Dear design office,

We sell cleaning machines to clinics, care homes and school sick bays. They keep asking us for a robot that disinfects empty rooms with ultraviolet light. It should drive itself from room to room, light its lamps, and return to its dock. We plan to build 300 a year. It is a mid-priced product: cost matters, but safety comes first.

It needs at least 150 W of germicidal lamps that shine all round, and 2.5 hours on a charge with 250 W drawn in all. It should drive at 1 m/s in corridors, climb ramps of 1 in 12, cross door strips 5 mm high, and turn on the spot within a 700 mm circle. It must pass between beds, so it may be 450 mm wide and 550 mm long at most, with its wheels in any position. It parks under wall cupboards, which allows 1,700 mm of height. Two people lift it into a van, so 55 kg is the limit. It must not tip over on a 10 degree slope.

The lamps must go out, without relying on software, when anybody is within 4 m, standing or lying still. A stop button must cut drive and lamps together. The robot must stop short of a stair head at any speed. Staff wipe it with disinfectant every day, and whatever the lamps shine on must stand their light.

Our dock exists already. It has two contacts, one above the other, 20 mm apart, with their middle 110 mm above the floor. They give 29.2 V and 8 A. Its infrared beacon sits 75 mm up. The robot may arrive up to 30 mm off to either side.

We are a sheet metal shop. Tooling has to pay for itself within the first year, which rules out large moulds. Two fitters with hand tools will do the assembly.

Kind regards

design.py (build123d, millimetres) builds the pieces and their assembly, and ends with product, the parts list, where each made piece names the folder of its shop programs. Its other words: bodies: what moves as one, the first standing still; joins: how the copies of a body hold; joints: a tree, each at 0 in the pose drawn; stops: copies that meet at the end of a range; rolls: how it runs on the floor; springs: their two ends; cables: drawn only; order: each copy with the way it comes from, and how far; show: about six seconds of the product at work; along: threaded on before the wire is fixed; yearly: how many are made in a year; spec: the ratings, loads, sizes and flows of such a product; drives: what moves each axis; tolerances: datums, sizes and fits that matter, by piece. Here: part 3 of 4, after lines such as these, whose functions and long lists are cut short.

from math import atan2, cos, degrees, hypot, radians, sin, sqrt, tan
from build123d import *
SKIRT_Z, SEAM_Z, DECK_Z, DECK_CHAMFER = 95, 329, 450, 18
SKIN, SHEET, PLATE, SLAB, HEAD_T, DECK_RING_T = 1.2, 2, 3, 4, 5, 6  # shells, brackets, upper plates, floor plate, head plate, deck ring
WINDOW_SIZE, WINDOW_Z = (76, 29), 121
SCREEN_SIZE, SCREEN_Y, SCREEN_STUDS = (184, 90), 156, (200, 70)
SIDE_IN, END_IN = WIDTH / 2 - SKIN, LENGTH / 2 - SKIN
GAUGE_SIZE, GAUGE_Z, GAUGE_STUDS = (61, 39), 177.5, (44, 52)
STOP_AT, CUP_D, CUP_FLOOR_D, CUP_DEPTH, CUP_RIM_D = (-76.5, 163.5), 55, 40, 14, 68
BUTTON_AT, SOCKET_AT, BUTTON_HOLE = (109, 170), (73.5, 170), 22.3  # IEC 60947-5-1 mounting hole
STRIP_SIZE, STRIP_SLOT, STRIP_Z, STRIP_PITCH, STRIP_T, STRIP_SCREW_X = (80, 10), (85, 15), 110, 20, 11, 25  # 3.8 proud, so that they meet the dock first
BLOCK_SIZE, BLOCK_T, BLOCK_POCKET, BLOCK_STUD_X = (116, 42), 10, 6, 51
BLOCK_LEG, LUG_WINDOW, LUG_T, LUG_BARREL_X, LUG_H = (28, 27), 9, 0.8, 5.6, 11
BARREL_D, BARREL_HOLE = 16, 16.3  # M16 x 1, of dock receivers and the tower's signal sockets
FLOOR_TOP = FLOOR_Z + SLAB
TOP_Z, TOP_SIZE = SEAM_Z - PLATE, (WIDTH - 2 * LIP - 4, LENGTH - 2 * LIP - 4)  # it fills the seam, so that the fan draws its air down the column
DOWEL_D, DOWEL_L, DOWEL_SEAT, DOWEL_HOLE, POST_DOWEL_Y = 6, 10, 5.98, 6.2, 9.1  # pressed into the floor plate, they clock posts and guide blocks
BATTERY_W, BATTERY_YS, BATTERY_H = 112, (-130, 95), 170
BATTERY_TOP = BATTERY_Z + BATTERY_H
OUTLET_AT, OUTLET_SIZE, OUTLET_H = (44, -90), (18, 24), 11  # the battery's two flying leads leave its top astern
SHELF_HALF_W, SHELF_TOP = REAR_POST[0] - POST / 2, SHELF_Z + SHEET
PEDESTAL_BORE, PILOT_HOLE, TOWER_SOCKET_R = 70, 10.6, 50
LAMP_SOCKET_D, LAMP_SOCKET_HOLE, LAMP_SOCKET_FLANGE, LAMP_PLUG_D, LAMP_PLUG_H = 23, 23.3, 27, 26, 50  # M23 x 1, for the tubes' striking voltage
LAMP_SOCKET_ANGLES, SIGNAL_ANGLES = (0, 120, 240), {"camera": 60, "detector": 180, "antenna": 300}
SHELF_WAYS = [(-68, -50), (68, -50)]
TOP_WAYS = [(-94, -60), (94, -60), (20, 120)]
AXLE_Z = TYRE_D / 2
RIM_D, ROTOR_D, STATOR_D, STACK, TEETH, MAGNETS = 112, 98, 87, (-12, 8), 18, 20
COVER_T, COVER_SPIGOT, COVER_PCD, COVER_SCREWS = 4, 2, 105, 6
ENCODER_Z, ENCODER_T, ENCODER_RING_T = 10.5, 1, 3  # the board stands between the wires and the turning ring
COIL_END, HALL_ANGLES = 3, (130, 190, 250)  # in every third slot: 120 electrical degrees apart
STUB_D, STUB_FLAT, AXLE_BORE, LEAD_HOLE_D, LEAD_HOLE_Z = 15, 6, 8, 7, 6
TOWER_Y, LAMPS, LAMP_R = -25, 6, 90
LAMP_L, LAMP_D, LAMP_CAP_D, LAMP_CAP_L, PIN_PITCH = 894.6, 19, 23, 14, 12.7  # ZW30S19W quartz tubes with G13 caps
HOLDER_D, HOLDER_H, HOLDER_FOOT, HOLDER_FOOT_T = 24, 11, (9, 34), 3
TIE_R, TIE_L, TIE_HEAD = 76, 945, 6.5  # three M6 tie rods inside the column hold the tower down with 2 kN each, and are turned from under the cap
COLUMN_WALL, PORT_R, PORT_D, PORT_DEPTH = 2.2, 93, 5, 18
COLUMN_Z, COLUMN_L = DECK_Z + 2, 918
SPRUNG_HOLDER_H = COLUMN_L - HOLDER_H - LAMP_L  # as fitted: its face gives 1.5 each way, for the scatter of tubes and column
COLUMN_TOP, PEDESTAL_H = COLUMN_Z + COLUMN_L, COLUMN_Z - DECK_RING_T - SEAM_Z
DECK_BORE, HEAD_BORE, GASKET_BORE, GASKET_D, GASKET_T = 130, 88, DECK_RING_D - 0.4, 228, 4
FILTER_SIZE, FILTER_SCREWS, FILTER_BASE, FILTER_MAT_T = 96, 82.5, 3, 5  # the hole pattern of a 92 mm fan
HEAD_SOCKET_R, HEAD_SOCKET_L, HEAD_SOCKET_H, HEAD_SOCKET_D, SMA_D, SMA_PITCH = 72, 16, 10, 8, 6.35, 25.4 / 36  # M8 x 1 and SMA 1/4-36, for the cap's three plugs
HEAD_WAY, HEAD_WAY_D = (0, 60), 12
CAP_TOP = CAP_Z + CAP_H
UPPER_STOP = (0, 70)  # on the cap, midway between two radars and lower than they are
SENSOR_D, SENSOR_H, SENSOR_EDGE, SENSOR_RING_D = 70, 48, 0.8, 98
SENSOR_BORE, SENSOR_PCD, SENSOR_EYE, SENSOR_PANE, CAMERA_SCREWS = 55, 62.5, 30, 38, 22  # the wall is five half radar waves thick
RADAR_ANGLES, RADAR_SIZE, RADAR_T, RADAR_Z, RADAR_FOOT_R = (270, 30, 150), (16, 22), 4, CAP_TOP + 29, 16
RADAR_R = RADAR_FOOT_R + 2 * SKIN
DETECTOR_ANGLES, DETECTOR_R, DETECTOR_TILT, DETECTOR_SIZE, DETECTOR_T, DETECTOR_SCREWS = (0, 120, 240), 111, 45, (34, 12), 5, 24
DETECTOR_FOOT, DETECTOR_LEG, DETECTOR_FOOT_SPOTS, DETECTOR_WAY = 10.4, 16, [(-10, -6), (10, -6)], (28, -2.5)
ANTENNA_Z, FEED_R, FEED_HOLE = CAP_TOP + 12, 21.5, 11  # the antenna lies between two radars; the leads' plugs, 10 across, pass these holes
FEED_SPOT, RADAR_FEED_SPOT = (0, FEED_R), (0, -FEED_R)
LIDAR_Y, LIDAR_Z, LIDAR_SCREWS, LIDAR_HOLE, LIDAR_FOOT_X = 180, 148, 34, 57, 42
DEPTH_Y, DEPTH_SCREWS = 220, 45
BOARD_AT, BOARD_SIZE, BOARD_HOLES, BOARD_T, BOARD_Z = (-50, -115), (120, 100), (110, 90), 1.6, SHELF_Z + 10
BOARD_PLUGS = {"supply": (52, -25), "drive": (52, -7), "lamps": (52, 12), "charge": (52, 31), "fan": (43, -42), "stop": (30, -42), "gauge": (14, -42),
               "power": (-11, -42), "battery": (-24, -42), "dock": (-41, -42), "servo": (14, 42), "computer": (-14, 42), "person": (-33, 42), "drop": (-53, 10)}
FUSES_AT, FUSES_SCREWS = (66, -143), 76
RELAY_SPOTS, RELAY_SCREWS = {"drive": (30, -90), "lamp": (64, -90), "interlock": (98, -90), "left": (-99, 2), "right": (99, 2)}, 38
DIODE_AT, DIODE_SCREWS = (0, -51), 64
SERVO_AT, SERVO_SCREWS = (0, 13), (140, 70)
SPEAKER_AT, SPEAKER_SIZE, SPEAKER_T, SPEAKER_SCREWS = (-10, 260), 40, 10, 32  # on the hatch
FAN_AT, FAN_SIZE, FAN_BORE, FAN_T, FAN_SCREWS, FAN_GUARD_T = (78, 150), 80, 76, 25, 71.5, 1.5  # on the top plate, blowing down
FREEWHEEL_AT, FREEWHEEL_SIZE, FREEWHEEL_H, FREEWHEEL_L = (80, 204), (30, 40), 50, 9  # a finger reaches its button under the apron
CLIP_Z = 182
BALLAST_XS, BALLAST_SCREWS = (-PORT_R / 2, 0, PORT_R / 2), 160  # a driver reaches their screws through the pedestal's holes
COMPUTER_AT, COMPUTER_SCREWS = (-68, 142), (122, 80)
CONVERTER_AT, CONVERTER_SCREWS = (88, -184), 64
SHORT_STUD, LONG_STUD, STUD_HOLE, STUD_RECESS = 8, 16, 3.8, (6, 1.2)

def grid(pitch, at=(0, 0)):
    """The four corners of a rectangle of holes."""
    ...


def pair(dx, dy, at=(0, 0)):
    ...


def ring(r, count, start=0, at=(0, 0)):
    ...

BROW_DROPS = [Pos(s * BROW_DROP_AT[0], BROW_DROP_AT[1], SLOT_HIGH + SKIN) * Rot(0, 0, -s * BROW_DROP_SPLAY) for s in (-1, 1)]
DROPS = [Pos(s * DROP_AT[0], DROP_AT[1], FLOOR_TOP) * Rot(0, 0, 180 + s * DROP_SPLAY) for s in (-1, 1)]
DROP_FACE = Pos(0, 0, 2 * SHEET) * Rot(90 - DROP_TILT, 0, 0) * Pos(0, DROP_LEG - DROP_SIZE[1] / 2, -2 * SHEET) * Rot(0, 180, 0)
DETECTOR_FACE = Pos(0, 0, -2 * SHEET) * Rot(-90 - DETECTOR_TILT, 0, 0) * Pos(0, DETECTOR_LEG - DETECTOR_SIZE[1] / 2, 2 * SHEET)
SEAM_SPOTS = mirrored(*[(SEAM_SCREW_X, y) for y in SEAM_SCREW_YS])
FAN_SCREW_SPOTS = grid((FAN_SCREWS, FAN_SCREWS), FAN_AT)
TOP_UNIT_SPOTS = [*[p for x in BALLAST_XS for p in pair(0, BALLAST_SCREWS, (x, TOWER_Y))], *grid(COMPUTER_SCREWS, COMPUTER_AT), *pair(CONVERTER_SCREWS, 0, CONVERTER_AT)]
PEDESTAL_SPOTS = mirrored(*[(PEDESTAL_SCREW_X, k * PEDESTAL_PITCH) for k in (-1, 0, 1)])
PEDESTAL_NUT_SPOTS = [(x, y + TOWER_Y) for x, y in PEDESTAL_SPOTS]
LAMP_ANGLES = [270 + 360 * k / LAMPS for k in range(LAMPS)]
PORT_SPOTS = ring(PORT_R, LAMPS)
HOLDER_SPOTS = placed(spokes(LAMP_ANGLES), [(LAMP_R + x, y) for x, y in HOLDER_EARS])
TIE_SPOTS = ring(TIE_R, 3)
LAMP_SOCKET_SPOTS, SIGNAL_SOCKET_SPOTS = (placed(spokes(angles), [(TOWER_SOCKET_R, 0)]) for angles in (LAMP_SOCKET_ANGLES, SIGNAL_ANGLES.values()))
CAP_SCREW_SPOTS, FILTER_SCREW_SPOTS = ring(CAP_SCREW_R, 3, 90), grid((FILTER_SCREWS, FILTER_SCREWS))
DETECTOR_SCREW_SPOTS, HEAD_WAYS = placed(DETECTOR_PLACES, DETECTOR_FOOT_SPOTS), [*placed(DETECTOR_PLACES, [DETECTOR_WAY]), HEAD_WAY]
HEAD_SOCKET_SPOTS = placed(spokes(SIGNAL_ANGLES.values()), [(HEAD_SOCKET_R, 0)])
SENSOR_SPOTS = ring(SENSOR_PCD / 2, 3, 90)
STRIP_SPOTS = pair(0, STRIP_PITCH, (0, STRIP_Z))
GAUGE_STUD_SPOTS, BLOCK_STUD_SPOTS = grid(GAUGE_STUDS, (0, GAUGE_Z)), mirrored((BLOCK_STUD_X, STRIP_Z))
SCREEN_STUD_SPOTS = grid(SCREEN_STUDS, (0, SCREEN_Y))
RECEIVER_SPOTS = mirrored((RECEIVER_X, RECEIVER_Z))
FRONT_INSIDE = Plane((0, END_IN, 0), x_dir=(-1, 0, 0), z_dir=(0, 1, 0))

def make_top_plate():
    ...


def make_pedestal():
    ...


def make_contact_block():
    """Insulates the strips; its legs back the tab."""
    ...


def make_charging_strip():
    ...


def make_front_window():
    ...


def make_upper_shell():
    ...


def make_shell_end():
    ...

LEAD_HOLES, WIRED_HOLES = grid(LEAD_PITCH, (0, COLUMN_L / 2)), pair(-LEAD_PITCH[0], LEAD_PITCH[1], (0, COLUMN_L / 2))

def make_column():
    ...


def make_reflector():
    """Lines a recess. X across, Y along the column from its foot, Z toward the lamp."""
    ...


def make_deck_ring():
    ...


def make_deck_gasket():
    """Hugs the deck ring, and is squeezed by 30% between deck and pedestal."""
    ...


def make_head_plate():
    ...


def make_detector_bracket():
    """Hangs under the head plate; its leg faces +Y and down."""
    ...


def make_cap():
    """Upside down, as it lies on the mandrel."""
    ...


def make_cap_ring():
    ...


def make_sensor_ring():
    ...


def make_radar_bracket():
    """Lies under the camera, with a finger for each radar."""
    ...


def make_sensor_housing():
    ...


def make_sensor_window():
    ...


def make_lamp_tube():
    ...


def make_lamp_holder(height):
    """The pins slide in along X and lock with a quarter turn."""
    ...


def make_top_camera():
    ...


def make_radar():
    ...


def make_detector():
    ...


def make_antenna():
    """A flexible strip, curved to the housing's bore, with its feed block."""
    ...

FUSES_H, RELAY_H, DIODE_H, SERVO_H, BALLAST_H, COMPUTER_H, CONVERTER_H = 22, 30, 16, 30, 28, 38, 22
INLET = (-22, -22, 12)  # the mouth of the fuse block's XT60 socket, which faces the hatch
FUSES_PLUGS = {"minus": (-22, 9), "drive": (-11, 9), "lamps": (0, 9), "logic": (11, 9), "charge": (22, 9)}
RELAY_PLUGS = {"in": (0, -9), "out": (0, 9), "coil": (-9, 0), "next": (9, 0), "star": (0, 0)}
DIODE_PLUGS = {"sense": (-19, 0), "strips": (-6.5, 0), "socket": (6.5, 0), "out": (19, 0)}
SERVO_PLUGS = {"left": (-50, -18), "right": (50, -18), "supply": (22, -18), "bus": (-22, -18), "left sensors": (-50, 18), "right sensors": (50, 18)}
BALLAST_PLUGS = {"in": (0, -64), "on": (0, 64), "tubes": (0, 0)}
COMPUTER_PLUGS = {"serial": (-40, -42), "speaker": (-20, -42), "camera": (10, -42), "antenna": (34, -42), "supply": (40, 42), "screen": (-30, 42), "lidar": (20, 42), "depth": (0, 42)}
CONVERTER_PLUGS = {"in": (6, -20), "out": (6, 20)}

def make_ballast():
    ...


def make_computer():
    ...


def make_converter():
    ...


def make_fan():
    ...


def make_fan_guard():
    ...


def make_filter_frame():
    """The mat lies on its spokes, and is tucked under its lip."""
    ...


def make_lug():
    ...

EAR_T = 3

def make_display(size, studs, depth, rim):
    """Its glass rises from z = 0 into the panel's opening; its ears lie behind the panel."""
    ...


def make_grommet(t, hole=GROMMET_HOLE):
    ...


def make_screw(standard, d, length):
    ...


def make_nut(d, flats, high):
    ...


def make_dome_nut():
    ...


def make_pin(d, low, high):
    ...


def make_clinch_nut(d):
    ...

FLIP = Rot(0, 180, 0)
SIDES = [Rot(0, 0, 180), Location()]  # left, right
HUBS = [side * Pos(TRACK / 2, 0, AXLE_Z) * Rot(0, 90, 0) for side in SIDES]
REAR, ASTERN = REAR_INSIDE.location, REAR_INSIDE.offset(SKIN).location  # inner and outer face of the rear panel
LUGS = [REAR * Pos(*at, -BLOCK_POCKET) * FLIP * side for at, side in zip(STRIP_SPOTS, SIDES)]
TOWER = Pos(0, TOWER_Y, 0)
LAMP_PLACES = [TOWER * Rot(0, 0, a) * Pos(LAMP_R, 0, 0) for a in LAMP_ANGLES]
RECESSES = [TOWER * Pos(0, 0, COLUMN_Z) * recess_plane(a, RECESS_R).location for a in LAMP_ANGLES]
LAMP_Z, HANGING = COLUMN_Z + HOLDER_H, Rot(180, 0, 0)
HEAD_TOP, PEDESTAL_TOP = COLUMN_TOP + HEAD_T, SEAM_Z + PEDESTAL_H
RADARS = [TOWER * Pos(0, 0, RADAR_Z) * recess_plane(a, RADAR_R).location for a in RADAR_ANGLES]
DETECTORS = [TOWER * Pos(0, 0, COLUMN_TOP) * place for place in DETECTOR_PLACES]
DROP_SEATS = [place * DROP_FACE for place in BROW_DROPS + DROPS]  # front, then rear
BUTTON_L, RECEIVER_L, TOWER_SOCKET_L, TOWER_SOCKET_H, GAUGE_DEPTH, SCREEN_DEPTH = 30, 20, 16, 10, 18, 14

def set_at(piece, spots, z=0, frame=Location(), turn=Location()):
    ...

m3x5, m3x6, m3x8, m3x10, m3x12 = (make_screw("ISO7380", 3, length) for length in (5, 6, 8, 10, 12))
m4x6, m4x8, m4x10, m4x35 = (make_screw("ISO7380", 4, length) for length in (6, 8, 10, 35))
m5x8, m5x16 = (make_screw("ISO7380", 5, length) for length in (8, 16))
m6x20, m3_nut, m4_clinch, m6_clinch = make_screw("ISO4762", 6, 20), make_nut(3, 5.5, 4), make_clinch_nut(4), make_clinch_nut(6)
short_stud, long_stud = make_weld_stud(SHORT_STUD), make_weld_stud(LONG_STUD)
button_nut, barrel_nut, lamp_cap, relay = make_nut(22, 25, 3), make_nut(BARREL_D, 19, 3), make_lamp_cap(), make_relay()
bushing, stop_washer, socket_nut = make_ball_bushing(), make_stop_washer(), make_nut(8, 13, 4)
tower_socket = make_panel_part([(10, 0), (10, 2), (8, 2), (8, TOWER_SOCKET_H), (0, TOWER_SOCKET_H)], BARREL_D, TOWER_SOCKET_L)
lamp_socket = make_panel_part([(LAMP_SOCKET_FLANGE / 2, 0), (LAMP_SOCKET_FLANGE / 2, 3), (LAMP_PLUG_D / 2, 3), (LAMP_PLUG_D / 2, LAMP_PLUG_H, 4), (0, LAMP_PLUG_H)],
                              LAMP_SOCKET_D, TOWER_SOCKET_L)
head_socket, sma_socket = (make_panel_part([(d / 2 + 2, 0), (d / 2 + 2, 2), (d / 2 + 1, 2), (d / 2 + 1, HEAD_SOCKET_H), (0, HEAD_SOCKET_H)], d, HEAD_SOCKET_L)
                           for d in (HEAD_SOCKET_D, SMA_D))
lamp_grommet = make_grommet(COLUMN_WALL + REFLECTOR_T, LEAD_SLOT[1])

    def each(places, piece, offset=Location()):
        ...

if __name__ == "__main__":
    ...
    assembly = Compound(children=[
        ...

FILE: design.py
        REAR * Pos(0, GAUGE_Z) * make_display(GAUGE_SIZE, GAUGE_STUDS, GAUGE_DEPTH, 2),  # Battery gauge-1
        REAR * Pos(0, STRIP_Z, -BLOCK_T) * make_contact_block(),  # Contact block-1
        *set_at(make_charging_strip(), STRIP_SPOTS, -BLOCK_POCKET, REAR),  # Charging strip
        *set_at(m3x8, grid((2 * STRIP_SCREW_X, STRIP_PITCH), (0, STRIP_Z)), -BLOCK_T, REAR, FLIP),  # Strip screw, thread lock
        *each(LUGS, make_lug()),  # Cable lug
        *each(LUGS, m3x5, Pos(0, 0, LUG_T)),  # Terminal screw, thread lock
        *set_at(short_stud, GAUGE_STUD_SPOTS, 0, REAR, FLIP),  # Rear stud
        *set_at(long_stud, BLOCK_STUD_SPOTS, 0, REAR, FLIP),  # Block stud
        *set_at(m3_nut, GAUGE_STUD_SPOTS, -EAR_T, REAR, FLIP),  # Rear nut
        *set_at(m3_nut, BLOCK_STUD_SPOTS, -BLOCK_T, REAR, FLIP),  # Rear nut
        FRONT_INSIDE.location * Pos(0, WINDOW_Z, -SHEET) * make_front_window(),  # Front window-1
        Pos(0, 0, TOP_Z) * make_top_plate(),  # Top plate-1
        *set_at(m4_clinch, TOP_UNIT_SPOTS + FAN_SCREW_SPOTS, TOP_Z, turn=FLIP),  # Top nut
        *set_at(make_clinch_nut(5), PEDESTAL_NUT_SPOTS, TOP_Z, turn=FLIP),  # Pedestal nut
        *set_at(make_grommet(PLATE), TOP_WAYS, TOP_Z),  # Top grommet
        *set_at(make_ballast(), [(x, TOWER_Y) for x in BALLAST_XS], SEAM_Z),  # Ballast
        Pos(*COMPUTER_AT, SEAM_Z) * make_computer(),  # Computer-1
        Pos(*CONVERTER_AT, SEAM_Z) * make_converter(),  # Converter-1
        *set_at(m4x8, TOP_UNIT_SPOTS, SEAM_Z + SHEET),  # Top unit screw, thread lock
        Pos(*FAN_AT, SEAM_Z + FAN_T) * FLIP * make_fan(),  # Fan-1
        Pos(*FAN_AT, SEAM_Z + FAN_T) * make_fan_guard(),  # Fan guard-1
        *set_at(m4x35, FAN_SCREW_SPOTS, SEAM_Z + FAN_T + FAN_GUARD_T),  # Fan screw, nylon patch
        TOWER * Pos(0, 0, SEAM_Z) * make_pedestal(),  # Pedestal-1
        *set_at(m6_clinch, TIE_SPOTS, PEDESTAL_TOP - PLATE, TOWER, FLIP),  # Tower nut
        *set_at(lamp_socket, LAMP_SOCKET_SPOTS, PEDESTAL_TOP, TOWER),  # Ballast connector
        *set_at(make_nut(LAMP_SOCKET_D, 27, 4), LAMP_SOCKET_SPOTS, PEDESTAL_TOP - PLATE, TOWER, FLIP),  # Large connector nut
        TOWER * Pos(*SIGNAL_SOCKET_SPOTS[0], PEDESTAL_TOP) * tower_socket,  # USB connector-1
        TOWER * Pos(*SIGNAL_SOCKET_SPOTS[1], PEDESTAL_TOP) * tower_socket,  # Detector connector-1
        TOWER * Pos(*SIGNAL_SOCKET_SPOTS[2], PEDESTAL_TOP) * tower_socket,  # Coaxial connector-1
        *set_at(barrel_nut, SIGNAL_SOCKET_SPOTS, PEDESTAL_TOP - PLATE, TOWER, FLIP),  # Connector nut
        *set_at(m5x8, PEDESTAL_SPOTS, SEAM_Z + PLATE, TOWER),  # Pedestal screw, thread lock
        make_upper_shell(),  # Upper shell-1
        *each(SIDES, make_shell_end()),  # Shell end
        *set_at(make_screw("ISO7045", 4, 6), SEAM_SPOTS, SEAM_Z + SKIN),  # Seam screw, thread lock
        Pos(0, SCREEN_Y, DECK_Z - SKIN) * make_display(SCREEN_SIZE, SCREEN_STUDS, SCREEN_DEPTH, 8),  # Deck screen-1
        *set_at(short_stud, SCREEN_STUD_SPOTS, DECK_Z - SKIN, turn=FLIP),  # Deck stud
        *set_at(m3_nut, SCREEN_STUD_SPOTS, DECK_Z - SKIN - EAR_T, turn=FLIP),  # Deck nut
        TOWER * Pos(0, 0, DECK_Z - SKIN - GASKET_T) * make_deck_gasket(),  # Deck gasket-1
        TOWER * Pos(0, 0, PEDESTAL_TOP) * make_deck_ring(),  # Deck ring-1
        TOWER * Pos(0, 0, COLUMN_Z) * make_column(),  # Column-1
        *set_at(m6x20, PORT_SPOTS, PEDESTAL_TOP, TOWER, FLIP),  # Column screw, thread lock
        *set_at(m6x20, PORT_SPOTS, HEAD_TOP, TOWER),  # Column screw, thread lock
        *each(RECESSES, make_reflector()),  # Reflector
        *[c for recess in RECESSES for c in set_at(lamp_grommet, WIRED_HOLES, -COLUMN_WALL, recess)],  # Lamp grommet
        *each(LAMP_PLACES, make_lamp_holder(HOLDER_H), Pos(0, 0, COLUMN_Z)),  # Lamp holder
        *each(LAMP_PLACES, make_lamp_holder(SPRUNG_HOLDER_H), Pos(0, 0, COLUMN_TOP) * HANGING),  # Upper lamp holder
        *set_at(m3x8, HOLDER_SPOTS, COLUMN_Z + HOLDER_FOOT_T, TOWER),  # Holder screw, thread lock
        *set_at(m3x8, HOLDER_SPOTS, COLUMN_TOP - HOLDER_FOOT_T, TOWER, FLIP),  # Holder screw, thread lock
        *each(LAMP_PLACES, make_lamp_tube(), Pos(0, 0, LAMP_Z)),  # UV lamp
        *each(LAMP_PLACES, lamp_cap, Pos(0, 0, LAMP_Z)),  # Lamp cap
        *each(LAMP_PLACES, lamp_cap, Pos(0, 0, LAMP_Z + LAMP_L) * HANGING),  # Lamp cap
        TOWER * Pos(0, 0, COLUMN_TOP) * make_head_plate(),  # Head plate-1
        *set_at(make_pin(6, -TIE_L, 0), TIE_SPOTS, HEAD_TOP + TIE_HEAD, TOWER),  # Tie rod, thread lock
        *set_at(make_dome_nut(), TIE_SPOTS, HEAD_TOP, TOWER),  # Tie rod nut, thread lock
        *each(DETECTORS, make_detector_bracket()),  # Detector bracket
        *set_at(m4x8, DETECTOR_SCREW_SPOTS, HEAD_TOP, TOWER),  # Detector bracket screw, thread lock
        *each(DETECTORS, make_detector(), DETECTOR_FACE),  # Person detector
        *[c for place in DETECTORS for c in set_at(m3x8, pair(DETECTOR_SCREWS, 0), DETECTOR_T, place * DETECTOR_FACE)],  # Detector screw, nylon patch
        *set_at(make_grommet(HEAD_T, HEAD_WAY_D), HEAD_WAYS, COLUMN_TOP, TOWER),  # Head grommet
        TOWER * Pos(*HEAD_SOCKET_SPOTS[0], HEAD_TOP) * head_socket,  # Camera connector-1
        TOWER * Pos(*HEAD_SOCKET_SPOTS[1], HEAD_TOP) * head_socket,  # Radar connector-1
        TOWER * Pos(*HEAD_SOCKET_SPOTS[2], HEAD_TOP) * sma_socket,  # Antenna connector-1
        *set_at(socket_nut, HEAD_SOCKET_SPOTS[:2], COLUMN_TOP, TOWER, FLIP),  # Head nut
        TOWER * Pos(*HEAD_SOCKET_SPOTS[2], COLUMN_TOP) * FLIP * make_nut(SMA_D, 10, 2),  # Antenna nut-1
        TOWER * Pos(0, 0, HEAD_TOP) * make_filter_frame(),  # Filter frame-1
        TOWER * Pos(0, 0, HEAD_TOP + FILTER_BASE) * make_pin(HEAD_BORE + 4, 0, FILTER_MAT_T),  # Filter mat-1
        *set_at(m4x8, FILTER_SCREW_SPOTS, HEAD_TOP + FILTER_BASE, TOWER),  # Filter screw, nylon patch
        TOWER * Pos(0, 0, CAP_TOP - SHEET) * FLIP * make_cap(),  # Cap-1
        TOWER * Pos(0, 0, HEAD_TOP) * make_cap_ring(),  # Cap ring-1
        TOWER * Pos(*UPPER_STOP, CAP_TOP - SHEET) * FLIP * button_nut,  # Button nut-4
        *set_at(m4x10, CAP_SCREW_SPOTS, COLUMN_TOP, TOWER, FLIP),  # Cap screw, thread lock
        TOWER * Pos(0, 0, CAP_TOP) * make_sensor_ring(),  # Sensor ring-1
        TOWER * Pos(0, 0, CAP_TOP + SHEET) * make_sensor_housing(),  # Sensor housing-1
        TOWER * Pos(0, 0, ANTENNA_Z) * make_antenna(),  # Antenna-1
        TOWER * Pos(0, 0, CAP_TOP + SENSOR_H) * make_sensor_window(),  # Sensor window-1
        *set_at(m3x12, SENSOR_SPOTS, CAP_TOP - SHEET, TOWER, FLIP),  # Sensor screw, nylon patch
        TOWER * Pos(0, 0, CAP_TOP) * make_radar_bracket(),  # Radar bracket-1
        *each(RADARS, make_radar()),  # Person radar
        TOWER * Pos(0, 0, CAP_TOP + SKIN) * make_top_camera(),  # Navigation camera-1
        *set_at(m3x8, pair(CAMERA_SCREWS, 0), CAP_TOP - SHEET, TOWER, FLIP),  # Navigation camera screw, thread lock
    ])


# ---- The product
WHITE, BLACK, ZINC, ALUMINIUM = "white paint", "black paint", "zinc steel", "aluminium"


def made(name, material, finish, **more):
    return {name: {"folder": name.lower().replace(" ", "_"), "material": material, "finish": finish, **more}}


def bought(what, *names, **more):
    return {name: {"bought": what, **more} for name in names}


def tapped(d, pitch, spots, z0, z1, male=False):
    return [{"male": male, "d": d, "pitch": pitch, "from": [x, y, z0], "to": [x, y, z1]} for x, y in spots]


def barrel(d, length):
    return tapped(d, 1, [(0, 0)], 0, 4 - length, male=True)


def weld_studs(length, *names):
    return bought(f"capacitor-discharge weld stud ISO 13918, 3 x {length}", *names, finish="steel", material="mild steel S235", grams=length / 16,
                  threads=tapped(3, 0.5, [(0, 0)], 1, length, male=True))


def some(name, first, last=None):
    """Copies 1 to first, or first to last."""
    return [f"{name}-{k}" for k in (range(first, last + 1) if last else range(1, first + 1))]


def share(name, side, count):
    """The copies of one side, where each side has `count`."""
    return some(name, (side - 1) * count + 1, side * count)


def put(copies, way, travel=60, **more):
    return {"put": [copies] if isinstance(copies, str) else copies, "from": list(way), "travel": travel, **more}


def group(name, first, *steps):
    return {"group": name, "steps": [{"put": [first] if isinstance(first, str) else first}, *steps]}


ABOVE, BELOW, AHEAD, BEHIND = (0, 0, 1), (0, 0, -1), (0, 1, 0), (0, -1, 0)
SIDE_NAMES = {1: "left", 2: "right"}
CASTER_NAMES = dict(enumerate(["rear left", "rear right", "front left", "front right"], 1))
CARRIED = ("Axle carrier", "Axle clamp", "Axle", "Stator key", "Stator", "Stator winding", "Hall board", "Encoder board", "Cover bearing inner ring",
           "Hub bearing inner ring", "Wave washer")
CARRIED_IN_PAIRS = ("Guide rod", "Rod screw, thread lock", "Rod washer", "Rod cap screw, thread lock", "Clamp screw, thread lock", "Axle grommet")
TURNING = ("Hub shell", "Hub cover", "Tyre", "Rotor magnet ring", "Encoder ring", "Cover bearing outer ring", "Hub bearing outer ring")
CASTER = "swivel caster 65 mm, plate 60 x 80, with ball race, hooded fork and polyurethane tread, 50 kg"
MOTOR = "frameless outer-rotor brushless motor 87 x 20, 24 V 100 W, 3.5 N m, N35H magnets, with Hall sensors"
ENCODER = "incremental magnetic ring encoder, 1024 lines, 5 V"
RADAR = "60 GHz FMCW presence radar, 140 deg, 5 V 0.25 W, speed input on RS-485, normally closed output"
FILTER = "fan filter 92 x 92 with washable open-cell mat"


def drive_unit(k):
    """The shop closes the hub motor under its press; the fitters screw it to its carrier."""
    out, inward = (2 * k - 3, 0, 0), (3 - 2 * k, 0, 0)
    unit = group(f"hub motor {k}", f"Axle-{k}", put(f"Stator key-{k}", BELOW, 20), put([f"Stator-{k}", f"Stator winding-{k}", f"Hall board-{k}"], out),
                 *[{"put": [grommet], "path": [[0, 0, rise], [40 * out[0], 0, 0]]} for grommet, rise in zip(share("Axle grommet", k, 2), (6.5, -6.5))],
                 put(f"Encoder board-{k}", out), put(f"Wave washer-{k}", out),
                 # All is pressed cold, each bearing by the ring that grips.
                 group(f"cover {k}", f"Hub cover-{k}", put([f"Cover bearing inner ring-{k}", f"Cover bearing outer ring-{k}"], out)), put(f"@cover {k}", inward),
                 group(f"rotor {k}", f"Hub shell-{k}", put(f"Tyre-{k}", out), put(f"Encoder ring-{k}", inward), put(f"Rotor magnet ring-{k}", inward),
                       put([f"Hub bearing inner ring-{k}", f"Hub bearing outer ring-{k}"], inward)),
                 put(f"@rotor {k}", out), put(share("Hub cover screw, thread lock", k, COVER_SCREWS), inward, 20))
    return group(f"drive unit {k}", f"Axle carrier-{k}", unit, put(f"@hub motor {k}", out),
                 put(f"Axle clamp-{k}", BELOW, 20), put(share("Clamp screw, thread lock", k, 2), BELOW, 30),
                 put(share("Guide rod", k, 2), ABOVE), put(share("Rod screw, thread lock", k, 2), BELOW, 40),
                 put([*share("Stop washer", k + 2, 2), f"Spring-{k}"], ABOVE, 140))


def facing(seat):
    return [round(v, 4) for v in Plane(seat).z_dir]


def drop_unit(k):
    way, sensor = facing(DROPS[k - 1] * DROP_FACE), len(BROW_DROPS) + k
    return group(f"drop unit {k}", f"Drop bracket-{k}", put(f"Drop sensor-{sensor}", way, 20), put(share("Drop sensor screw, nylon patch", sensor, 2), way, 20))


def brow_sensor_steps(k):
    """The sensor goes up from the slot through the opening for its beam, lead first; a driver reaches its screws past the apron."""
    seat = DROP_SEATS[k - 1]
    return ({"put": [f"Drop sensor-{k}"], "path": [[0, 0, -30], [0, 60, 0]]},
            put(share("Drop sensor screw, nylon patch", k, 2), facing(seat), 70))


def detector_unit(k):
    way = facing(DETECTORS[k - 1] * DETECTOR_FACE)
    return group(f"detector {k}", f"Detector bracket-{k}", put(f"Person detector-{k}", way, 20), put(share("Detector screw, nylon patch", k, 2), way, 20))


def caster_screw_step(k):
    aside = 15 if (k - 1) % 4 > 1 else -15
    return {"put": [f"Caster screw, thread lock-{k}"], "path": [[0, 0, -13], [aside, 0, 0], [0, 0, -100]]}


def side_wall(k):
    return group(f"{SIDE_NAMES[k]} wall", f"{SIDE_NAMES[k].title()} panel-1", put(some("Clinch nut", 6)[k - 1::2], BELOW, 20),
                 put(share("Shell bracket", k, 2), (3 - 2 * k, 0, 0)), put(share("Bracket nut", k, 2), ABOVE, 20))


def lamp_step(k):
    at = (LAMP_PLACES[k - 1] * Pos(0, 0, LAMP_Z)).position
    out = ring(1, 1, LAMP_ANGLES[k - 1])[0]
    return put([f"UV lamp-{k}", f"Lamp cap-{k}", f"Lamp cap-{k + LAMPS}"], (*out, 0), 70, turn={"at": list(at), "axis": [0, 0, 1], "angle": 90})


def lead(d, colour, *corners, first_on="frame", moving=0):
    """A cable in straight runs between corners, with round bends. Its first `moving` points ride on the body `first_on`."""
    points = [Vector(c) for c in corners]
    ways = [(b - a).normalized() for a, b in zip(points, points[1:])]
    through = [(points[0], ways[0])]
    for corner, before, after in zip(points[1:], ways, ways[1:]):
        reach = 3.3 * d * tan(radians(before.get_angle(after) / 2))
        through += [(corner - before * reach, before), (corner + after * reach, after)]
    through.append((points[-1], ways[-1]))
    return {"d": d, "finish": f"{colour} rubber",
            "through": [[first_on if k < moving else "frame", [round(v, 2) for v in p], [round(v, 3) for v in way]] for k, (p, way) in enumerate(through)]}


def over(a, b, z):
    """From a, along the level z, to b."""
    return a, (*a[:2], z), (*b[:2], z), b


def socket(at, plugs, name, z, dx=0, dy=0):
    return at[0] + plugs[name][0] + dx, at[1] + plugs[name][1] + dy, z


def fuse(name, dx=0):
    return socket(FUSES_AT, FUSES_PLUGS, name, SHELF_TOP + FUSES_H + 4, dx)


def relay_pin(which, name):
    return socket(RELAY_SPOTS[which], RELAY_PLUGS, name, SHELF_TOP + RELAY_H + 4)


def diode(name):
    return socket(DIODE_AT, DIODE_PLUGS, name, SHELF_TOP + DIODE_H + 4)


def servo(name):
    return socket(SERVO_AT, SERVO_PLUGS, name, SHELF_TOP + SERVO_H + 4)


def board(name, dx=0, dy=0):
    return socket(BOARD_AT, BOARD_PLUGS, name, BOARD_Z + BOARD_T, dx, dy)


def ballast(k, name):
    return socket((BALLAST_XS[k], TOWER_Y), BALLAST_PLUGS, name, SEAM_Z + BALLAST_H + 4)


def computer(name):
    return socket(COMPUTER_AT, COMPUTER_PLUGS, name, SEAM_Z + COMPUTER_H + 4)


def converter(name):
    return socket(CONVERTER_AT, CONVERTER_PLUGS, name, SEAM_Z + CONVERTER_H + 4)


def beside(way, dx, dy, z=0):
    """A place in a grommet."""
    return way[0] + dx, way[1] + dy, z


def through(a, z1, way, z2, b):
    """From a along the level z1, through a grommet, and along the level z2 to b."""
    return *over(a, way, z1)[:3], *over(way, b, z2)[1:]


def within(place, *points):
    return [tuple((place * Pos(*point)).position) for point in points]


def in_tower(angle, *points):
    """Points given as radius, across and height, in the plane of one angle."""
    return within(TOWER * Rot(0, 0, angle), *points)


def from_rear(at, depth, y, x, z, to):
    """From the back of a part on the rear panel, up at y, round the hatch's opening at x, and along the level z."""
    jog = [(at[0], y, UNDER_HATCH), (x, y, UNDER_HATCH)] if x != at[0] else []
    return (at[0], depth - END_IN, at[1]), (at[0], y, at[1]), *jog, *over((x, y, 0), to, z)[1:]


def from_lug(k, x, z, to):
    barrel_end = (LUGS[k] * Pos(LUG_BARREL_X, 0, LUG_H)).position
    return from_rear((barrel_end.X, barrel_end.Z), BLOCK_POCKET + LUG_H, -210, x, z, to)


def from_battery(side, y):
    """Down behind the pack and up again at y: the loop lets its plug be drawn out through the hatch."""
    x, z = side * OUTLET_AT[0], BATTERY_TOP + OUTLET_H / 2
    return (x, OUTLET_AT[1] - OUTLET_SIZE[1] / 2, z), (x, -160, z), (x, -160, 130), (x, y, 130)


def drop_cable(k):
    """Up through the bracket; the front ones run aft between the posts, the rear ones under the rear panel's switches and up behind the shelf."""
    rise, s, (pin, z) = 142, 1 if k % 2 else -1, ((4.5, 304), (1.5, 308), (-4.5, 274), (-1.5, 296))[k]
    start, clear = within(DROP_SEATS[k], (0, 0, 0), (0, 0, -14))
    if k < len(BROW_DROPS):
        return lead(2.5, "grey", start, clear, (*clear[:2], z), *over((s * 48, 110), board("drop", dy=pin), z)[1:])
    return lead(2.5, "grey", start, clear, (*clear[:2], rise), *over((s * 114, -179, rise), board("drop", dy=pin), z))


def from_freewheel(dx, z, to):
    """From the back of the freewheel switch, up in front of the shelf, and along the level z."""
    x, y, low = FREEWHEEL_AT[0] + dx, FREEWHEEL_AT[1] - FREEWHEEL_SIZE[1] / 2, FLOOR_TOP + FREEWHEEL_H - 10
    return (x, y, low), (x, y - 24, low), *over((44 + dx, 110, low), to, z)


def motor_cables(k):
    """One cable leaves through the axle, and lies in a loop that takes the wheel's travel. Its jacket ends inside the axle and at the braking relay."""
    s, side, way = 2 * k - 3, SIDE_NAMES[k], SHELF_WAYS[k - 1]
    x, bared, z, links = s * (BATTERY_W / 2 + 6), -3, LEAD_HOLE_Z, STACK[1] + 1.3

    def in_hub(d, colour, *corners):
        return lead(d, colour, *within(HUBS[k - 1], *corners), first_on=f"{side} carrier", moving=2 * len(corners))

    return [lead(6, "black", *within(HUBS[k - 1], (0, 0, bared)), (x, 0, AXLE_Z), (x, 0, 135), (way[0], 50, 135), (way[0], 50, CLIP_Z),
                 *over((*way, CLIP_Z), relay_pin(side, "out"), 300), first_on=f"{side} carrier", moving=3),
            *[in_hub(1.6, colour, (dx, dy, bared), (dx, dy, z + dz), (17, dy, z + dz), (24, 2 * dy, links), (29, 2 * dy, links))
              for colour, dx, dy, dz in (("yellow", -0.2, -0.85, 0.7), ("green", -0.2, 0.85, 0.7), ("blue", 1.2, 0, -0.7))],
            in_hub(1.6, "grey", (-1.6, 0.9, bared), (-1.6, 0.9, z), (-20.5, 0.9, z), (-27.5, 0.9, STACK[1] + COIL_END)),
            in_hub(1.3, "grey", (-1.6, -0.9, bared), (-1.6, -0.9, z), (-17, -0.9, z), (-17, -0.9, ENCODER_Z)),
            lead(4.5, "black", *over(relay_pin(side, "in"), servo(side), 282)),
            lead(3, "grey", *over(relay_pin(side, "out"), servo(f"{side} sensors"), 276))]


def lamp_cables(k):
    """The filament leads of both ends go through the slots behind the holders, and inside the column to the plug that two tubes share."""
    angle, sector = LAMP_ANGLES[k], 180 / LAMPS
    hand = 1 if (angle - sector) % 360 in LAMP_SOCKET_ANGLES else -1
    low, high = in_tower(angle - hand * sector, *[(TOWER_SOCKET_R + dr, 2 * hand, PEDESTAL_TOP + LAMP_PLUG_H) for dr in (2, -2)])
    (a, _), (b, _) = WIRED_HOLES
    r, top = LAMP_R - sqrt(HOLDER_D ** 2 / 4 - a ** 2), COLUMN_TOP - HOLDER_H + 1.5
    foot, rise = in_tower(angle, (r, a, LAMP_Z - 1.5), (57, a, LAMP_Z - 1.5))
    *down, back = in_tower(angle, (r, b, top), (40, b, top), (40, b, LOOP_Z), (20, b, LOOP_Z))
    return [lead(2.8, "white", foot, *over(rise, low, LOOP_Z + 85)), lead(2.8, "white", *down, *over(back, high, LOOP_Z + 95))]


def down_the_column(name, start, loop, across=0):
    """From under the head plate down to the tower's plug, with a loop across the column."""
    r = TOWER_SOCKET_R
    return start, (*start[:2], loop + 30), *in_tower(SIGNAL_ANGLES[name], (-r, across, loop + 30), (-r, across, loop), (r, across, loop), (r, across, PLUG_Z))


def under_head(name, across=0):
    return in_tower(SIGNAL_ANGLES[name], (HEAD_SOCKET_R, across, HEAD_TOP - HEAD_SOCKET_L))[0]


def from_turret(spot, start, z, name):
    """Down through the cap, and round by its wall to a socket on the head plate: the loop lets the cap be held 150 above it while the plug is mated."""
    angle = SIGNAL_ANGLES[name]
    return (*in_tower(0, (*spot, start), (*spot, z)), *in_tower(angle + 60, (105, 0, z)),
            *in_tower(angle + 25, (105, 0, z)), *in_tower(angle, (HEAD_SOCKET_R, 0, z), (HEAD_SOCKET_R, 0, HEAD_TOP + HEAD_SOCKET_H)))


def from_detector(k, side, z):
    """One of the two leads in a detector's end, up through the grommet beside it to the level z."""
    [(x, y, low)] = within(DETECTOR_FACE, (DETECTOR_SIZE[0] / 2, 2.2 * side, DETECTOR_T / 2))
    return within(DETECTORS[k], (x, y, low), (DETECTOR_WAY[0], y, low), (DETECTOR_WAY[0], y, z - COLUMN_TOP))


def head_way(dx, z):
    return in_tower(0, beside(HEAD_WAY, dx, 0, z))[0]

def radar_link(hand):
    """From the rear radar to its neighbour, round the camera."""
    r, half = RADAR_R + RADAR_T / 2, RADAR_SIZE[0] / 2
    ends = [in_tower(RADAR_ANGLES[0] + 120 * hand * k, *[(r, hand * (1 - 2 * k) * across, RADAR_Z) for across in (half, r * tan(radians(30)))]) for k in (0, 1)]
    return lead(1.5, "grey", *ends[0], *reversed(ends[1]))


def under_deck(angle):
    return in_tower(angle, (TOWER_SOCKET_R, 0, PEDESTAL_TOP - TOWER_SOCKET_L))[0]


LEFT_WAY, RIGHT_WAY, FRONT_WAY = TOP_WAYS
UNDER_HATCH, PLUG_Z, LOOP_Z = 215, PEDESTAL_TOP + TOWER_SOCKET_H, 475  # the loops let the tower be held 150 above the deck while its six plugs are mated
#   Battery: 25.6 V (29.2 V charged), its own 30 A fuse, 4 mm2, XT60. Its signal lead takes the power switch, and gives board and gauge the state of charge on RS-485.
#   Drive: 25.6 V, 15 A fuse, 2.5 mm2, drive contactor, servo drive, braking relays; each hub motor takes 4 A rated and 8 A at peak on 0.75 mm2,
#     Hall sensors and encoder 5 V from the drive, which ramps every start and stop at 1.2 m/s2. At rest the braking relays short the phases:
#     with the stop pressed or the power lost, the robot halts from 1 m/s in 0.3 m. It has no holding brake, and is parked on level floor.
#     Each short runs through two contacts of the freewheel switch (0.75 mm2): once that is pressed, 10 N push the robot, with or without power.
#   Lamps: 25.6 V, 15 A fuse, 1.5 mm2, interlock relay and lamp relay in series, three ballasts of 2.7 A, two tubes each.
#     Tubes: 100 V 0.37 A at high frequency, 600 V peak to strike, on 600 V PTFE wire of 0.34 mm2, through one M23 connector of 630 V for each ballast.
#   Logic: 25.6 V, 5 A fuse, 0.75 mm2, to controller board (1 A) and converter; 12 V 5 A to the computer, which feeds lidar, screen, both cameras and speaker.
#   Coils: 25.6 V 0.35 A from the board through both stop switches and the freewheel switch's fifth contact to all five relays,
#     so that either stop button cuts drives and lamps by wire, and nothing runs while the wheels are freed.
#     The upper stop's two cores share the person sensors' plugs, and meet the others on the board.
#     The board reads the mirror contacts back, and starts nothing while one is welded.
#   Persons: 5 V 0.3 A on a fuse of their own, in one six-core lead from sensor to sensor. The closed contacts of three radars and three detectors lie in series
#     and hold the interlock relay in: a person, a dead sensor, a pulled plug or a broken lead puts the lamps out. On RS-485 the board gives all six the robot's
#     speed and rate of turn, by which they cancel the echoes of walls and beds; without these, any movement opens them. The lamps strike only after 30 s
#     at rest in which no sensor has found breathing, and with them lit the robot sweeps on at 0.25 m/s.
#   The board also drives fan and gauge, and gives 5 V 0.1 A to drop sensors and dock receivers, each on its own input.
#   Charge: 10 A fuse, 1.5 mm2. Strips (8 A) and socket (29.2 V 3 A) each feed through a diode, so that they are dead without a charger; the board senses both.
CABLES = [
    lead(7, "red", *from_battery(1, -224), (OUTLET_AT[0], -224, SHELF_TOP + INLET[2]), (FUSES_AT[0] + INLET[0], FUSES_AT[1] + INLET[1], SHELF_TOP + INLET[2])),
    lead(3, "grey", *from_battery(-1, -190), *over((-OUTLET_AT[0], -190, 0), board("battery"), 272)[1:]),
    lead(3, "grey", *from_rear(BUTTON_AT, BUTTON_L - SKIN, -196, BUTTON_AT[0], 319, board("power"))),
    lead(2.5, "grey", *from_rear((0, GAUGE_Z), GAUGE_DEPTH, -202, -94, 290, board("gauge"))),
    lead(5, "red", *over(fuse("drive"), relay_pin("drive", "in"), 284)),
    lead(5, "red", *over(relay_pin("drive", "out"), servo("supply"), 284)),
    *motor_cables(1), *motor_cables(2),
    lead(4.5, "red", *over(fuse("lamps"), relay_pin("interlock", "in"), 282)),
    lead(4.5, "red", *over(relay_pin("interlock", "out"), relay_pin("lamp", "in"), 286)),
    lead(4.5, "red", *through(relay_pin("lamp", "out"), 296, beside(RIGHT_WAY, -3, 0), 382, ballast(2, "in"))),
    lead(4, "red", *over(ballast(2, "on"), ballast(1, "on"), 380)),
    lead(4, "red", *over(ballast(1, "in"), ballast(0, "in"), 380)),
    *[lead(6, "white", ballast(k, "tubes"), (*ballast(k, "tubes")[:2], 378), (*under_deck(a)[:2], 413), under_deck(a)) for k, a in zip((2, 1, 0), LAMP_SOCKET_ANGLES)],
    *[c for k in range(LAMPS) for c in lamp_cables(k)],
    lead(3, "red", *over(fuse("logic", -2), board("supply"), 296)),
    lead(3.5, "red", *through(fuse("logic", 2), 304, beside(RIGHT_WAY, 4, 0), 396, converter("in"))),
    lead(3.5, "red", *over(converter("out"), (110, -120), 386)[:3], *over((110, 80), computer("supply"), 386)[1:]),
    lead(3, "red", *from_lug(1, -98, 310, diode("strips"))),
    lead(3, "black", *from_lug(0, 96, 306, fuse("minus"))),
    lead(3, "orange", *from_rear(SOCKET_AT, 13 - SKIN, -214, 101, 314, diode("socket"))),
    lead(4.5, "orange", *over(diode("out"), fuse("charge"), 294)),
    lead(2.5, "grey", *over(diode("sense"), board("charge"), 266)),
    lead(3, "yellow", *from_rear(STOP_AT, CUP_DEPTH + BUTTON_L, -184, -100, 284, board("stop"))),
    lead(3, "yellow", *from_freewheel(0, 313, board("stop", 3))),
    lead(4, "black", *from_freewheel(-8, 295, relay_pin("left", "star"))), lead(4, "black", *from_freewheel(8, 282, relay_pin("right", "star"))),
    *[lead(3, "blue", *over(a, b, z)) for a, b, z in (
        (board("drive"), relay_pin("drive", "coil"), 274), (relay_pin("drive", "next"), relay_pin("right", "coil"), 274), (relay_pin("right", "next"), relay_pin("left", "next"), 290),
        (board("lamps"), relay_pin("lamp", "coil"), 290), (relay_pin("lamp", "next"), relay_pin("interlock", "next"), 274))],
    lead(2, "blue", (FAN_AT[0] - FAN_SIZE / 2, FRONT_WAY[1] - 6, SEAM_Z + 16), *over(beside(FRONT_WAY, 0, -6, SEAM_Z + 16), board("fan"), 318)),
    lead(3, "grey", *over(board("servo"), servo("bus"), 278)),
    *[lead(2.5, "grey", *from_rear(at, RECEIVER_L - SKIN, -206, 105 * (2 * k - 1), 293 + 27 * k, board("dock", 3 * k - 1.5))) for k, at in enumerate(RECEIVER_SPOTS)],
    *[drop_cable(k) for k in range(len(DROP_SEATS))],
    lead(3, "grey", *through(computer("serial"), 388, beside(LEFT_WAY, 0, 4), 290, board("computer"))),
    lead(2.5, "grey", *over((SPEAKER_AT[0], SPEAKER_T / 2 - END_IN, SPEAKER_AT[1] + SPEAKER_SIZE / 2), (SPEAKER_AT[0], -196, 200), 300),  # a loop for the hatch
         *through((SPEAKER_AT[0], -179, 200), 314, beside(LEFT_WAY, 4, -2), 394, computer("speaker"))),
    lead(4, "black", *over(computer("screen"), (-98, 222), 412)[:3], (20, 222, 412), *over((20, 165), (-80, 135, DECK_Z - SKIN - SCREEN_DEPTH), 412)[1:]),  # the shell lifts 270
    lead(4, "black", *over(computer("lidar"), beside(FRONT_WAY, -3, 0, LIDAR_Z + 18), 394), (FRONT_WAY[0] - 3, LIDAR_Y - 25, LIDAR_Z + 18)),
    lead(4, "black", *over(computer("depth"), beside(FRONT_WAY, 3, 0, WINDOW_Z), 400), (FRONT_WAY[0] + 3, DEPTH_Y - 12, WINDOW_Z)),
    lead(4, "black", *over(computer("camera"), under_deck(SIGNAL_ANGLES["camera"]), 402)),
    lead(1.8, "black", *over(computer("antenna"), under_deck(SIGNAL_ANGLES["antenna"]), 416)),
    lead(2.5, "grey", *through(under_deck(SIGNAL_ANGLES["detector"]), 412, beside(LEFT_WAY, -4, -2), 284, board("person"))),
    *[lead(d, "black", *down_the_column(name, under_head(name), loop)) for d, name, loop in ((4, "camera", 620), (1.8, "antenna", 690))],
    lead(2.5, "grey", *from_detector(0, 1, HEAD_TOP + 16), *down_the_column("detector", head_way(1.5, HEAD_TOP + 16), 760)),
    lead(2.5, "grey", *from_detector(0, -1, HEAD_TOP + 20), *from_detector(2, -1, HEAD_TOP + 20)[::-1]),
    lead(2.5, "grey", *from_detector(2, 1, HEAD_TOP + 24), *from_detector(1, 1, HEAD_TOP + 24)[::-1]),
    lead(2.5, "grey", *from_detector(1, -1, HEAD_TOP + 29), *over(head_way(-1.5, HEAD_TOP + 29), under_head("detector", -1.4), COLUMN_TOP - 35)),
    lead(2.5, "yellow", *down_the_column("detector", under_head("detector", 1.4), 830, 3)),
    lead(4, "black", *from_turret((0, 0), CAP_TOP + SKIN, CAP_TOP - 22, "camera")),
    lead(1.8, "black", *from_turret(FEED_SPOT, ANTENNA_Z, CAP_TOP - 31, "antenna")),
    lead(2.5, "grey", *from_turret(RADAR_FEED_SPOT, RADAR_Z - RADAR_SIZE[1] / 2, CAP_TOP - 39, "detector")),
    lead(2.5, "yellow", *in_tower(0, (*UPPER_STOP, CAP_TOP - BUTTON_L), (*UPPER_STOP, CAP_TOP - 43)),
         *in_tower(100, (118, 0, CAP_TOP - 43)), *in_tower(155, (118, 0, CAP_TOP - 43)),
         *in_tower(SIGNAL_ANGLES["detector"], (HEAD_SOCKET_R, -3, CAP_TOP - 43), (HEAD_SOCKET_R, -3, HEAD_TOP + HEAD_SOCKET_H))),
    radar_link(1), radar_link(-1),
]


product = {
    "name": "UV disinfection mobile robot",
    "yearly": 300,
    "pieces": {
        **made("Floor plate", "mild steel S235", BLACK), **made("Top plate", "mild steel S235", ZINC), **made("Pedestal", "mild steel S235", ZINC),
        **made("Post", "aluminium 6063-T6", ALUMINIUM),
        **made("Belly pan", "steel DC01", BLACK), **made("Wheel guard", "steel DC01", BLACK), **made("Battery guard", "steel DC01", ZINC),
        **made("Lidar bracket", "steel DC01", ZINC), **made("Drop bracket", "steel DC01", BLACK), **made("Radar bracket", "steel DC01", ZINC), **made("Shelf", "steel DC01", ZINC),
        **made("Wheel arch", "steel DC01", BLACK), **made("Brow bracket", "steel DC01", WHITE), **made("Detector bracket", "steel DC01", ZINC),
        **made("Battery pad", "foam", "black foam"), **made("Deck gasket", "foam", "black foam"),
        **made("Guide block", "aluminium 6061-T6", ALUMINIUM), **made("Axle carrier", "aluminium 6061-T6", ALUMINIUM), **made("Axle clamp", "mild steel S235", ZINC),
        **made("Guide rod", "hardened shaft steel", "steel"), **made("Spring", "spring steel", "blackened steel"), **made("Stop washer", "rubber NBR", "black rubber"),
        **made("Axle", "steel C45", "steel"), **made("Hub shell", "aluminium 6061-T6", "black anodised aluminium"),
        **made("Hub cover", "aluminium 6061-T6", "black anodised aluminium"),
        **made("Left panel", "steel DC01", WHITE), **made("Right panel", "steel DC01", WHITE), **made("Rear panel", "steel DC01", WHITE),
        **made("Apron", "steel DC01", WHITE), **made("Brow", "steel DC01", WHITE), **made("Slot floor", "steel DC01", WHITE), **made("Slot wall", "steel DC01", WHITE),
        **made("Shell bracket", "steel DC01", WHITE), **made("Hatch frame", "steel DC01", WHITE), **made("Hatch", "steel DC01", WHITE),
        **made("Stop cup", "steel DC01", WHITE), **made("Upper shell", "steel DC01", WHITE), **made("Shell end", "steel DC01", WHITE),
        **made("Contact block", "acetal (POM)", "black plastic"), **made("Charging strip", "brass C360", "gold"), **made("Front window", "acrylic", "#26262a plastic"),
        **made("Column", "aluminium 6063-T6", WHITE), **made("Reflector", "aluminium 1050-H14", "polished aluminium"),
        **made("Deck ring", "aluminium 5052-H32", WHITE), **made("Head plate", "aluminium 5052-H32", WHITE),
        **made("Cap", "aluminium 5052-H32", WHITE), **made("Cap ring", "aluminium 5052-H32", WHITE), **made("Sensor ring", "aluminium 5052-H32", WHITE),
        **made("Sensor housing", "ABS", "white plastic"), **made("Sensor window", "acrylic", "clear"), **made("Controller board", "FR4", "green"),
        **bought(CASTER, "Caster plate", finish=BLACK, material="steel", grams=150), **bought(CASTER, "Caster fork", finish=BLACK, material="steel", grams=120),
        **bought(CASTER, "Caster wheel", finish="#202022 plastic", material="PA6", grams=90),
        **bought(MOTOR, "Stator", finish="steel", material="electrical steel", grams=480), **bought(MOTOR, "Stator winding", finish="copper", material="copper", grams=220),
        **bought(MOTOR, "Rotor magnet ring", finish="nickel", material="steel", grams=210), **bought(MOTOR, "Hall board", finish="green plastic", material="FR4", grams=3),
        **bought("parallel key DIN 6885-3, 6 x 4 x 10", "Stator key", finish="steel", material="steel C45", grams=2),
        **bought(ENCODER, "Encoder board", finish="green plastic", material="FR4", grams=5), **bought(ENCODER, "Encoder ring", finish="dark grey plastic", material="ferrite", grams=10),
        **bought("solid polyurethane tyre 140 x 40", "Tyre", finish="black rubber", material="polyurethane", grams=250),
        **bought("BEARING 6003", "Cover bearing inner ring", "Cover bearing outer ring"), **bought("BEARING 6001", "Hub bearing inner ring", "Hub bearing outer ring"),
        **bought("wave spring washer for a 12 mm shaft, free height 2", "Wave washer", finish="blackened steel", material="spring steel", grams=1),
        **bought("sealed linear ball bushing LM12UU, 12 x 21 x 30", "Ball bushing", finish="steel", material="steel", grams=42),
        **bought("large washer ISO 7093, 6.4 x 18 x 1.6", "Rod washer", finish=ZINC, material="steel", grams=3),
        **bought("LiFePO4 battery 25.6 V 30 Ah with BMS protection, thermistor, 30 A fuse, switch input, RS-485 charge counter and flying leads", "Battery",
                 finish="#2a5db0 plastic", material="PVC", grams=6500),
        **bought("2D lidar scanner 270 deg, 12 V 3 W", "Lidar", finish="black plastic", material="PC", grams=130, threads=tapped(3, 0.5, grid((LIDAR_SCREWS, LIDAR_SCREWS)), 0, 7)),
        **bought("USB depth camera 5 V 2 W", "Depth camera", finish="dark grey plastic", material="aluminium", grams=75, threads=tapped(3, 0.5, pair(DEPTH_SCREWS, 0), 0, 7)),
        **bought("infrared time-of-flight drop sensor 5 V 0.1 W, range 1 m, beam 5 deg, on while it sees floor at its taught distance", "Drop sensor",
                 finish="black plastic", material="ABS", grams=12),
        **bought("USB infrared ceiling camera 5 V 1 W", "Navigation camera", finish="black plastic", material="aluminium", grams=35,
                 threads=tapped(3, 0.5, pair(CAMERA_SCREWS, 0), 0, 7)),
        **bought("blade fuse block 32 V with XT60 inlet and minus bus: drive 15 A, lamps 15 A, logic 5 A, charge 10 A", "Fuse block", finish="black plastic", material="PA6", grams=110),
        **bought("power relay 40 A with tungsten pre-contact for 500 A inrush and mirror contact, coil 24 V 1.8 W", "Drive contactor", "Lamp relay", "Interlock relay",
                 finish="dark grey plastic", material="PA6", grams=45),
        **bought("three-pole changeover relay 10 A, coil 24 V 1.2 W", "Braking relay", finish="dark grey plastic", material="PA6", grams=40),
        **bought("dual ideal diode module 60 V 15 A", "Charge diode", finish="black anodised aluminium", material="aluminium", grams=35),
        **bought("two-axis hub motor servo drive 24 V 15 A, RS-485", "Servo drive", finish="black anodised aluminium", material="aluminium", grams=420),
        **bought("electronic ballast 24 V DC for two 30 W tubes, with inrush limiter, at most 600 V peak between any lamp leads", "Ballast",
                 finish="light grey paint", material="aluminium", grams=220),
        **bought("fanless quad-core computer 12 V 15 W with Wi-Fi", "Computer", finish="dark grey paint", material="aluminium", grams=520),
        **bought("DC converter 24 V to 12 V 5 A", "Converter", finish=ALUMINIUM, material="aluminium", grams=120),
        **bought("fan 80 x 25, 24 V 3 W", "Fan", finish="black plastic", material="PBT", grams=85),
        **bought("speaker 40 mm, 8 ohm 2 W", "Speaker", finish="black plastic", material="ABS", grams=30),
        **bought("battery gauge display 24 V, RS-485", "Battery gauge", finish="#23243c plastic", material="PC", grams=35),
        **bought("bar touch display 7.8 inch, 12 V 4 W", "Deck screen", finish="#1f2a66 plastic", material="PC", grams=240),
        **bought("latching emergency stop switch 22 mm, normally closed, 24 V 3 A", "Emergency stop switch", finish="dark grey plastic", material="PA6", grams=30,
                 threads=barrel(22, BUTTON_L)),
        **bought("latching emergency stop switch 22 mm, normally closed, 24 V 3 A", "Emergency stop button", finish="#b8283f plastic", material="PA6", grams=6),
        **bought("latching push switch 22 mm, 24 V 3 A", "Power switch", finish="#e9e9ea plastic", material="PA6", grams=20, threads=barrel(22, BUTTON_L)),
        **bought("latching push switch 22 mm, five normally closed contacts, 24 V 10 A", "Freewheel switch", finish="black plastic", material="PA6", grams=75,
                 threads=tapped(22, 1, [(0, 0)], 0, -FREEWHEEL_L, male=True)),
        **bought("panel nut M23 x 1", "Large connector nut", finish="nickel", material="brass", grams=7, threads=tapped(LAMP_SOCKET_D, 1, [(0, 0)], 0, 4)),
        **bought("panel nut M22 x 1", "Button nut", finish="nickel", material="brass", grams=4, threads=tapped(22, 1, [(0, 0)], 0, 3)),
        **bought("panel nut M16 x 1", "Receiver nut", "Connector nut", finish="nickel", material="brass", grams=3, threads=tapped(BARREL_D, 1, [(0, 0)], 0, 3)),
        **bought("infrared dock receiver M16, 5 V", "Dock receiver", finish="white plastic", material="PC", grams=6, threads=barrel(BARREL_D, RECEIVER_L)),
        **bought("infrared dock receiver M16, 5 V", "Dock receiver lens", finish="#b9d2c0 plastic", material="PC", grams=1),
        **bought(f"{RADAR}, in a PTFE case", "Person detector", finish="white plastic", material="PTFE", grams=6),
        **bought(RADAR, "Person radar", finish="green plastic", material="FR4", grams=3),
        **bought("keyed circular panel connector M23 with plug, all-insulated, 8 poles, each rated 630 V 5 A to 100 kHz, impulse 4 kV, creepage 3.2 mm", "Ballast connector",
                 finish="black plastic", material="PA6", grams=40, threads=barrel(LAMP_SOCKET_D, TOWER_SOCKET_L)),
        **{name: {"bought": f"keyed circular panel connector M16 with plug, {poles}", "finish": "black plastic", "material": "PA6", "grams": 14, "threads": barrel(BARREL_D, TOWER_SOCKET_L)}
           for name, poles in (("USB connector", "5 poles, shielded"), ("Detector connector", "8 poles"), ("Coaxial connector", "50 ohm"))},
        **{name: {"bought": f"keyed circular panel connector M8 with plug, {poles}", "finish": "nickel", "material": "brass", "grams": 8, "threads": barrel(HEAD_SOCKET_D, HEAD_SOCKET_L)}
           for name, poles in (("Camera connector", "5 poles, shielded"), ("Radar connector", "8 poles"))},
        **bought("SMA bulkhead connector with plug, 50 ohm", "Antenna connector", finish="gold", material="brass", grams=6,
                 threads=tapped(SMA_D, SMA_PITCH, [(0, 0)], 0, 4 - HEAD_SOCKET_L, male=True)),
        **bought("panel nut 1/4-36", "Antenna nut", finish="gold", material="brass", grams=1, threads=tapped(SMA_D, SMA_PITCH, [(0, 0)], 0, 2)),
        **bought(FILTER, "Filter frame", finish="black plastic", material="PA6", grams=18), **bought(FILTER, "Filter mat", finish="black foam", material="foam", grams=1),
        **bought("self-adhesive flexible Wi-Fi antenna, 2.4 and 5 GHz", "Antenna", finish="black plastic", material="PET", grams=2),
        **bought("germicidal UV-C lamp 30 W, G13, quartz tube 19 x 894.6", "UV lamp", finish="#8ff0ff plastic", material="glass", grams=110),
        **bought("germicidal UV-C lamp 30 W, G13, quartz tube 19 x 894.6", "Lamp cap", finish=ALUMINIUM, material="aluminium", grams=5),
        **bought("ceramic twist-lock lamp holder G13 with foot", "Lamp holder", finish="white plastic", material="ceramic", grams=12),
        **bought("ceramic twist-lock lamp holder G13 with foot and sprung face", "Upper lamp holder", finish="white plastic", material="ceramic", grams=14),
        **bought("slot nut M4 for slot 6, with a sprung ball that keeps its place", "Slot nut", finish=ZINC, material="steel", grams=2, threads=tapped(4, 0.7, [(0, 0)], -0.6, -5.3)),
        **bought("rubber grommet for a 20 hole in 2 mm sheet", "Shelf grommet", finish="black rubber", material="rubber", grams=1),
        **bought("rubber grommet for a 20 hole in 3 mm sheet", "Top grommet", finish="black rubber", material="rubber", grams=1),
        **bought("silicone grommet for a 12 hole in a 2.7 mm wall", "Lamp grommet", finish="dark grey rubber", material="silicone", grams=0.5),
        **bought("silicone grommet for a 12 hole in 5 mm plate", "Head grommet", finish="dark grey rubber", material="silicone", grams=0.5),
        **bought("rubber sleeve grommet for a 7 hole", "Axle grommet", finish="black rubber", material="rubber", grams=0.2),
        **bought("wire finger guard 80 x 80", "Fan guard", finish="chrome", material="steel", grams=14),
        **bought("angled crimp ring lug M3 for 1.5 mm2", "Cable lug", finish="nickel", material="copper", grams=1),
        **bought("self-adhesive clip for a 6 mm cable, 20 x 20", "Cable clip", finish="white plastic", material="PA6", grams=1),
        **bought("JACK 5.5x2.1", "Charge socket", finish="nickel"), **bought(f"ISO2338 {DOWEL_D}x{DOWEL_L}", "Dowel"),
        **bought("ISO7380 M3x5", "Terminal screw, thread lock"), **bought("ISO7380 M3x6", "Hatch screw, thread lock"),
        **bought("ISO7380 M3x8", "Lidar screw, nylon patch", "Board screw, thread lock", "Strip screw, thread lock", "Navigation camera screw, thread lock",
                 "Detector screw, nylon patch"),
        **bought("ISO7380 M3x8", "Holder screw, thread lock", finish=ZINC), **bought("ISO7380 M3x10", "Hub cover screw, thread lock", "Depth camera screw, thread lock"),
        **bought("ISO7380 M3x12", "Drop sensor screw, nylon patch", "Sensor screw, nylon patch"),
        **bought("ISO7380 M4x6", "Pan screw, thread lock", "Wheel guard screw, thread lock", "Battery guard screw, thread lock", "Lidar bracket screw, thread lock",
                 "Drop bracket screw, thread lock", "Shelf screw, thread lock", "Shelf unit screw, thread lock", "Wheel arch screw, thread lock"),
        **bought("ISO7380 M4x8", "Shell screw, thread lock", "Top unit screw, thread lock", "Detector bracket screw, thread lock", "Filter screw, nylon patch"),
        **bought("ISO7380 M4x10", "Cap screw, thread lock"), **bought("ISO7380 M4x35", "Fan screw, nylon patch"),
        **bought("ISO7380 M5x8", "Pedestal screw, thread lock"), **bought("ISO7380 M5x16", "Post screw, thread lock", "Clamp screw, thread lock"),
        **bought(f"ROD M6x{TIE_L}", "Tie rod, thread lock"), **bought("DIN1587 M6", "Tie rod nut, thread lock"),
        **bought("ISO7380 M6x10", "Rod cap screw, thread lock"), **bought("ISO7380 M6x12", "Caster screw, thread lock"),
        **bought("ISO7380 M6x16", "Guide block screw, thread lock"), **bought("ISO4762 M6x20", "Rod screw, thread lock", "Column screw, thread lock"),
        **bought("ISO7045 M4x6", "Seam screw, thread lock"),
        **bought("ISO10511 M3", "Rear nut", "Deck nut", "Hatch nut"), **bought("ISO4035 M8x1", "Socket nut", "Head nut"),
        **bought("CLINCH M3", "Hatch frame nut"), **bought("CLINCH M4", "Clinch nut", "Shelf nut", "Bracket nut", "Top nut"),
        **bought("CLINCH M5", "Pedestal nut"), **bought("CLINCH M6", "Caster nut", "Tower nut"), **bought("STANDOFF M3x10", "Standoff"),
        **weld_studs(SHORT_STUD, "Rear stud", "Deck stud"), **weld_studs(LONG_STUD, "Block stud", "Hatch stud"),
    },
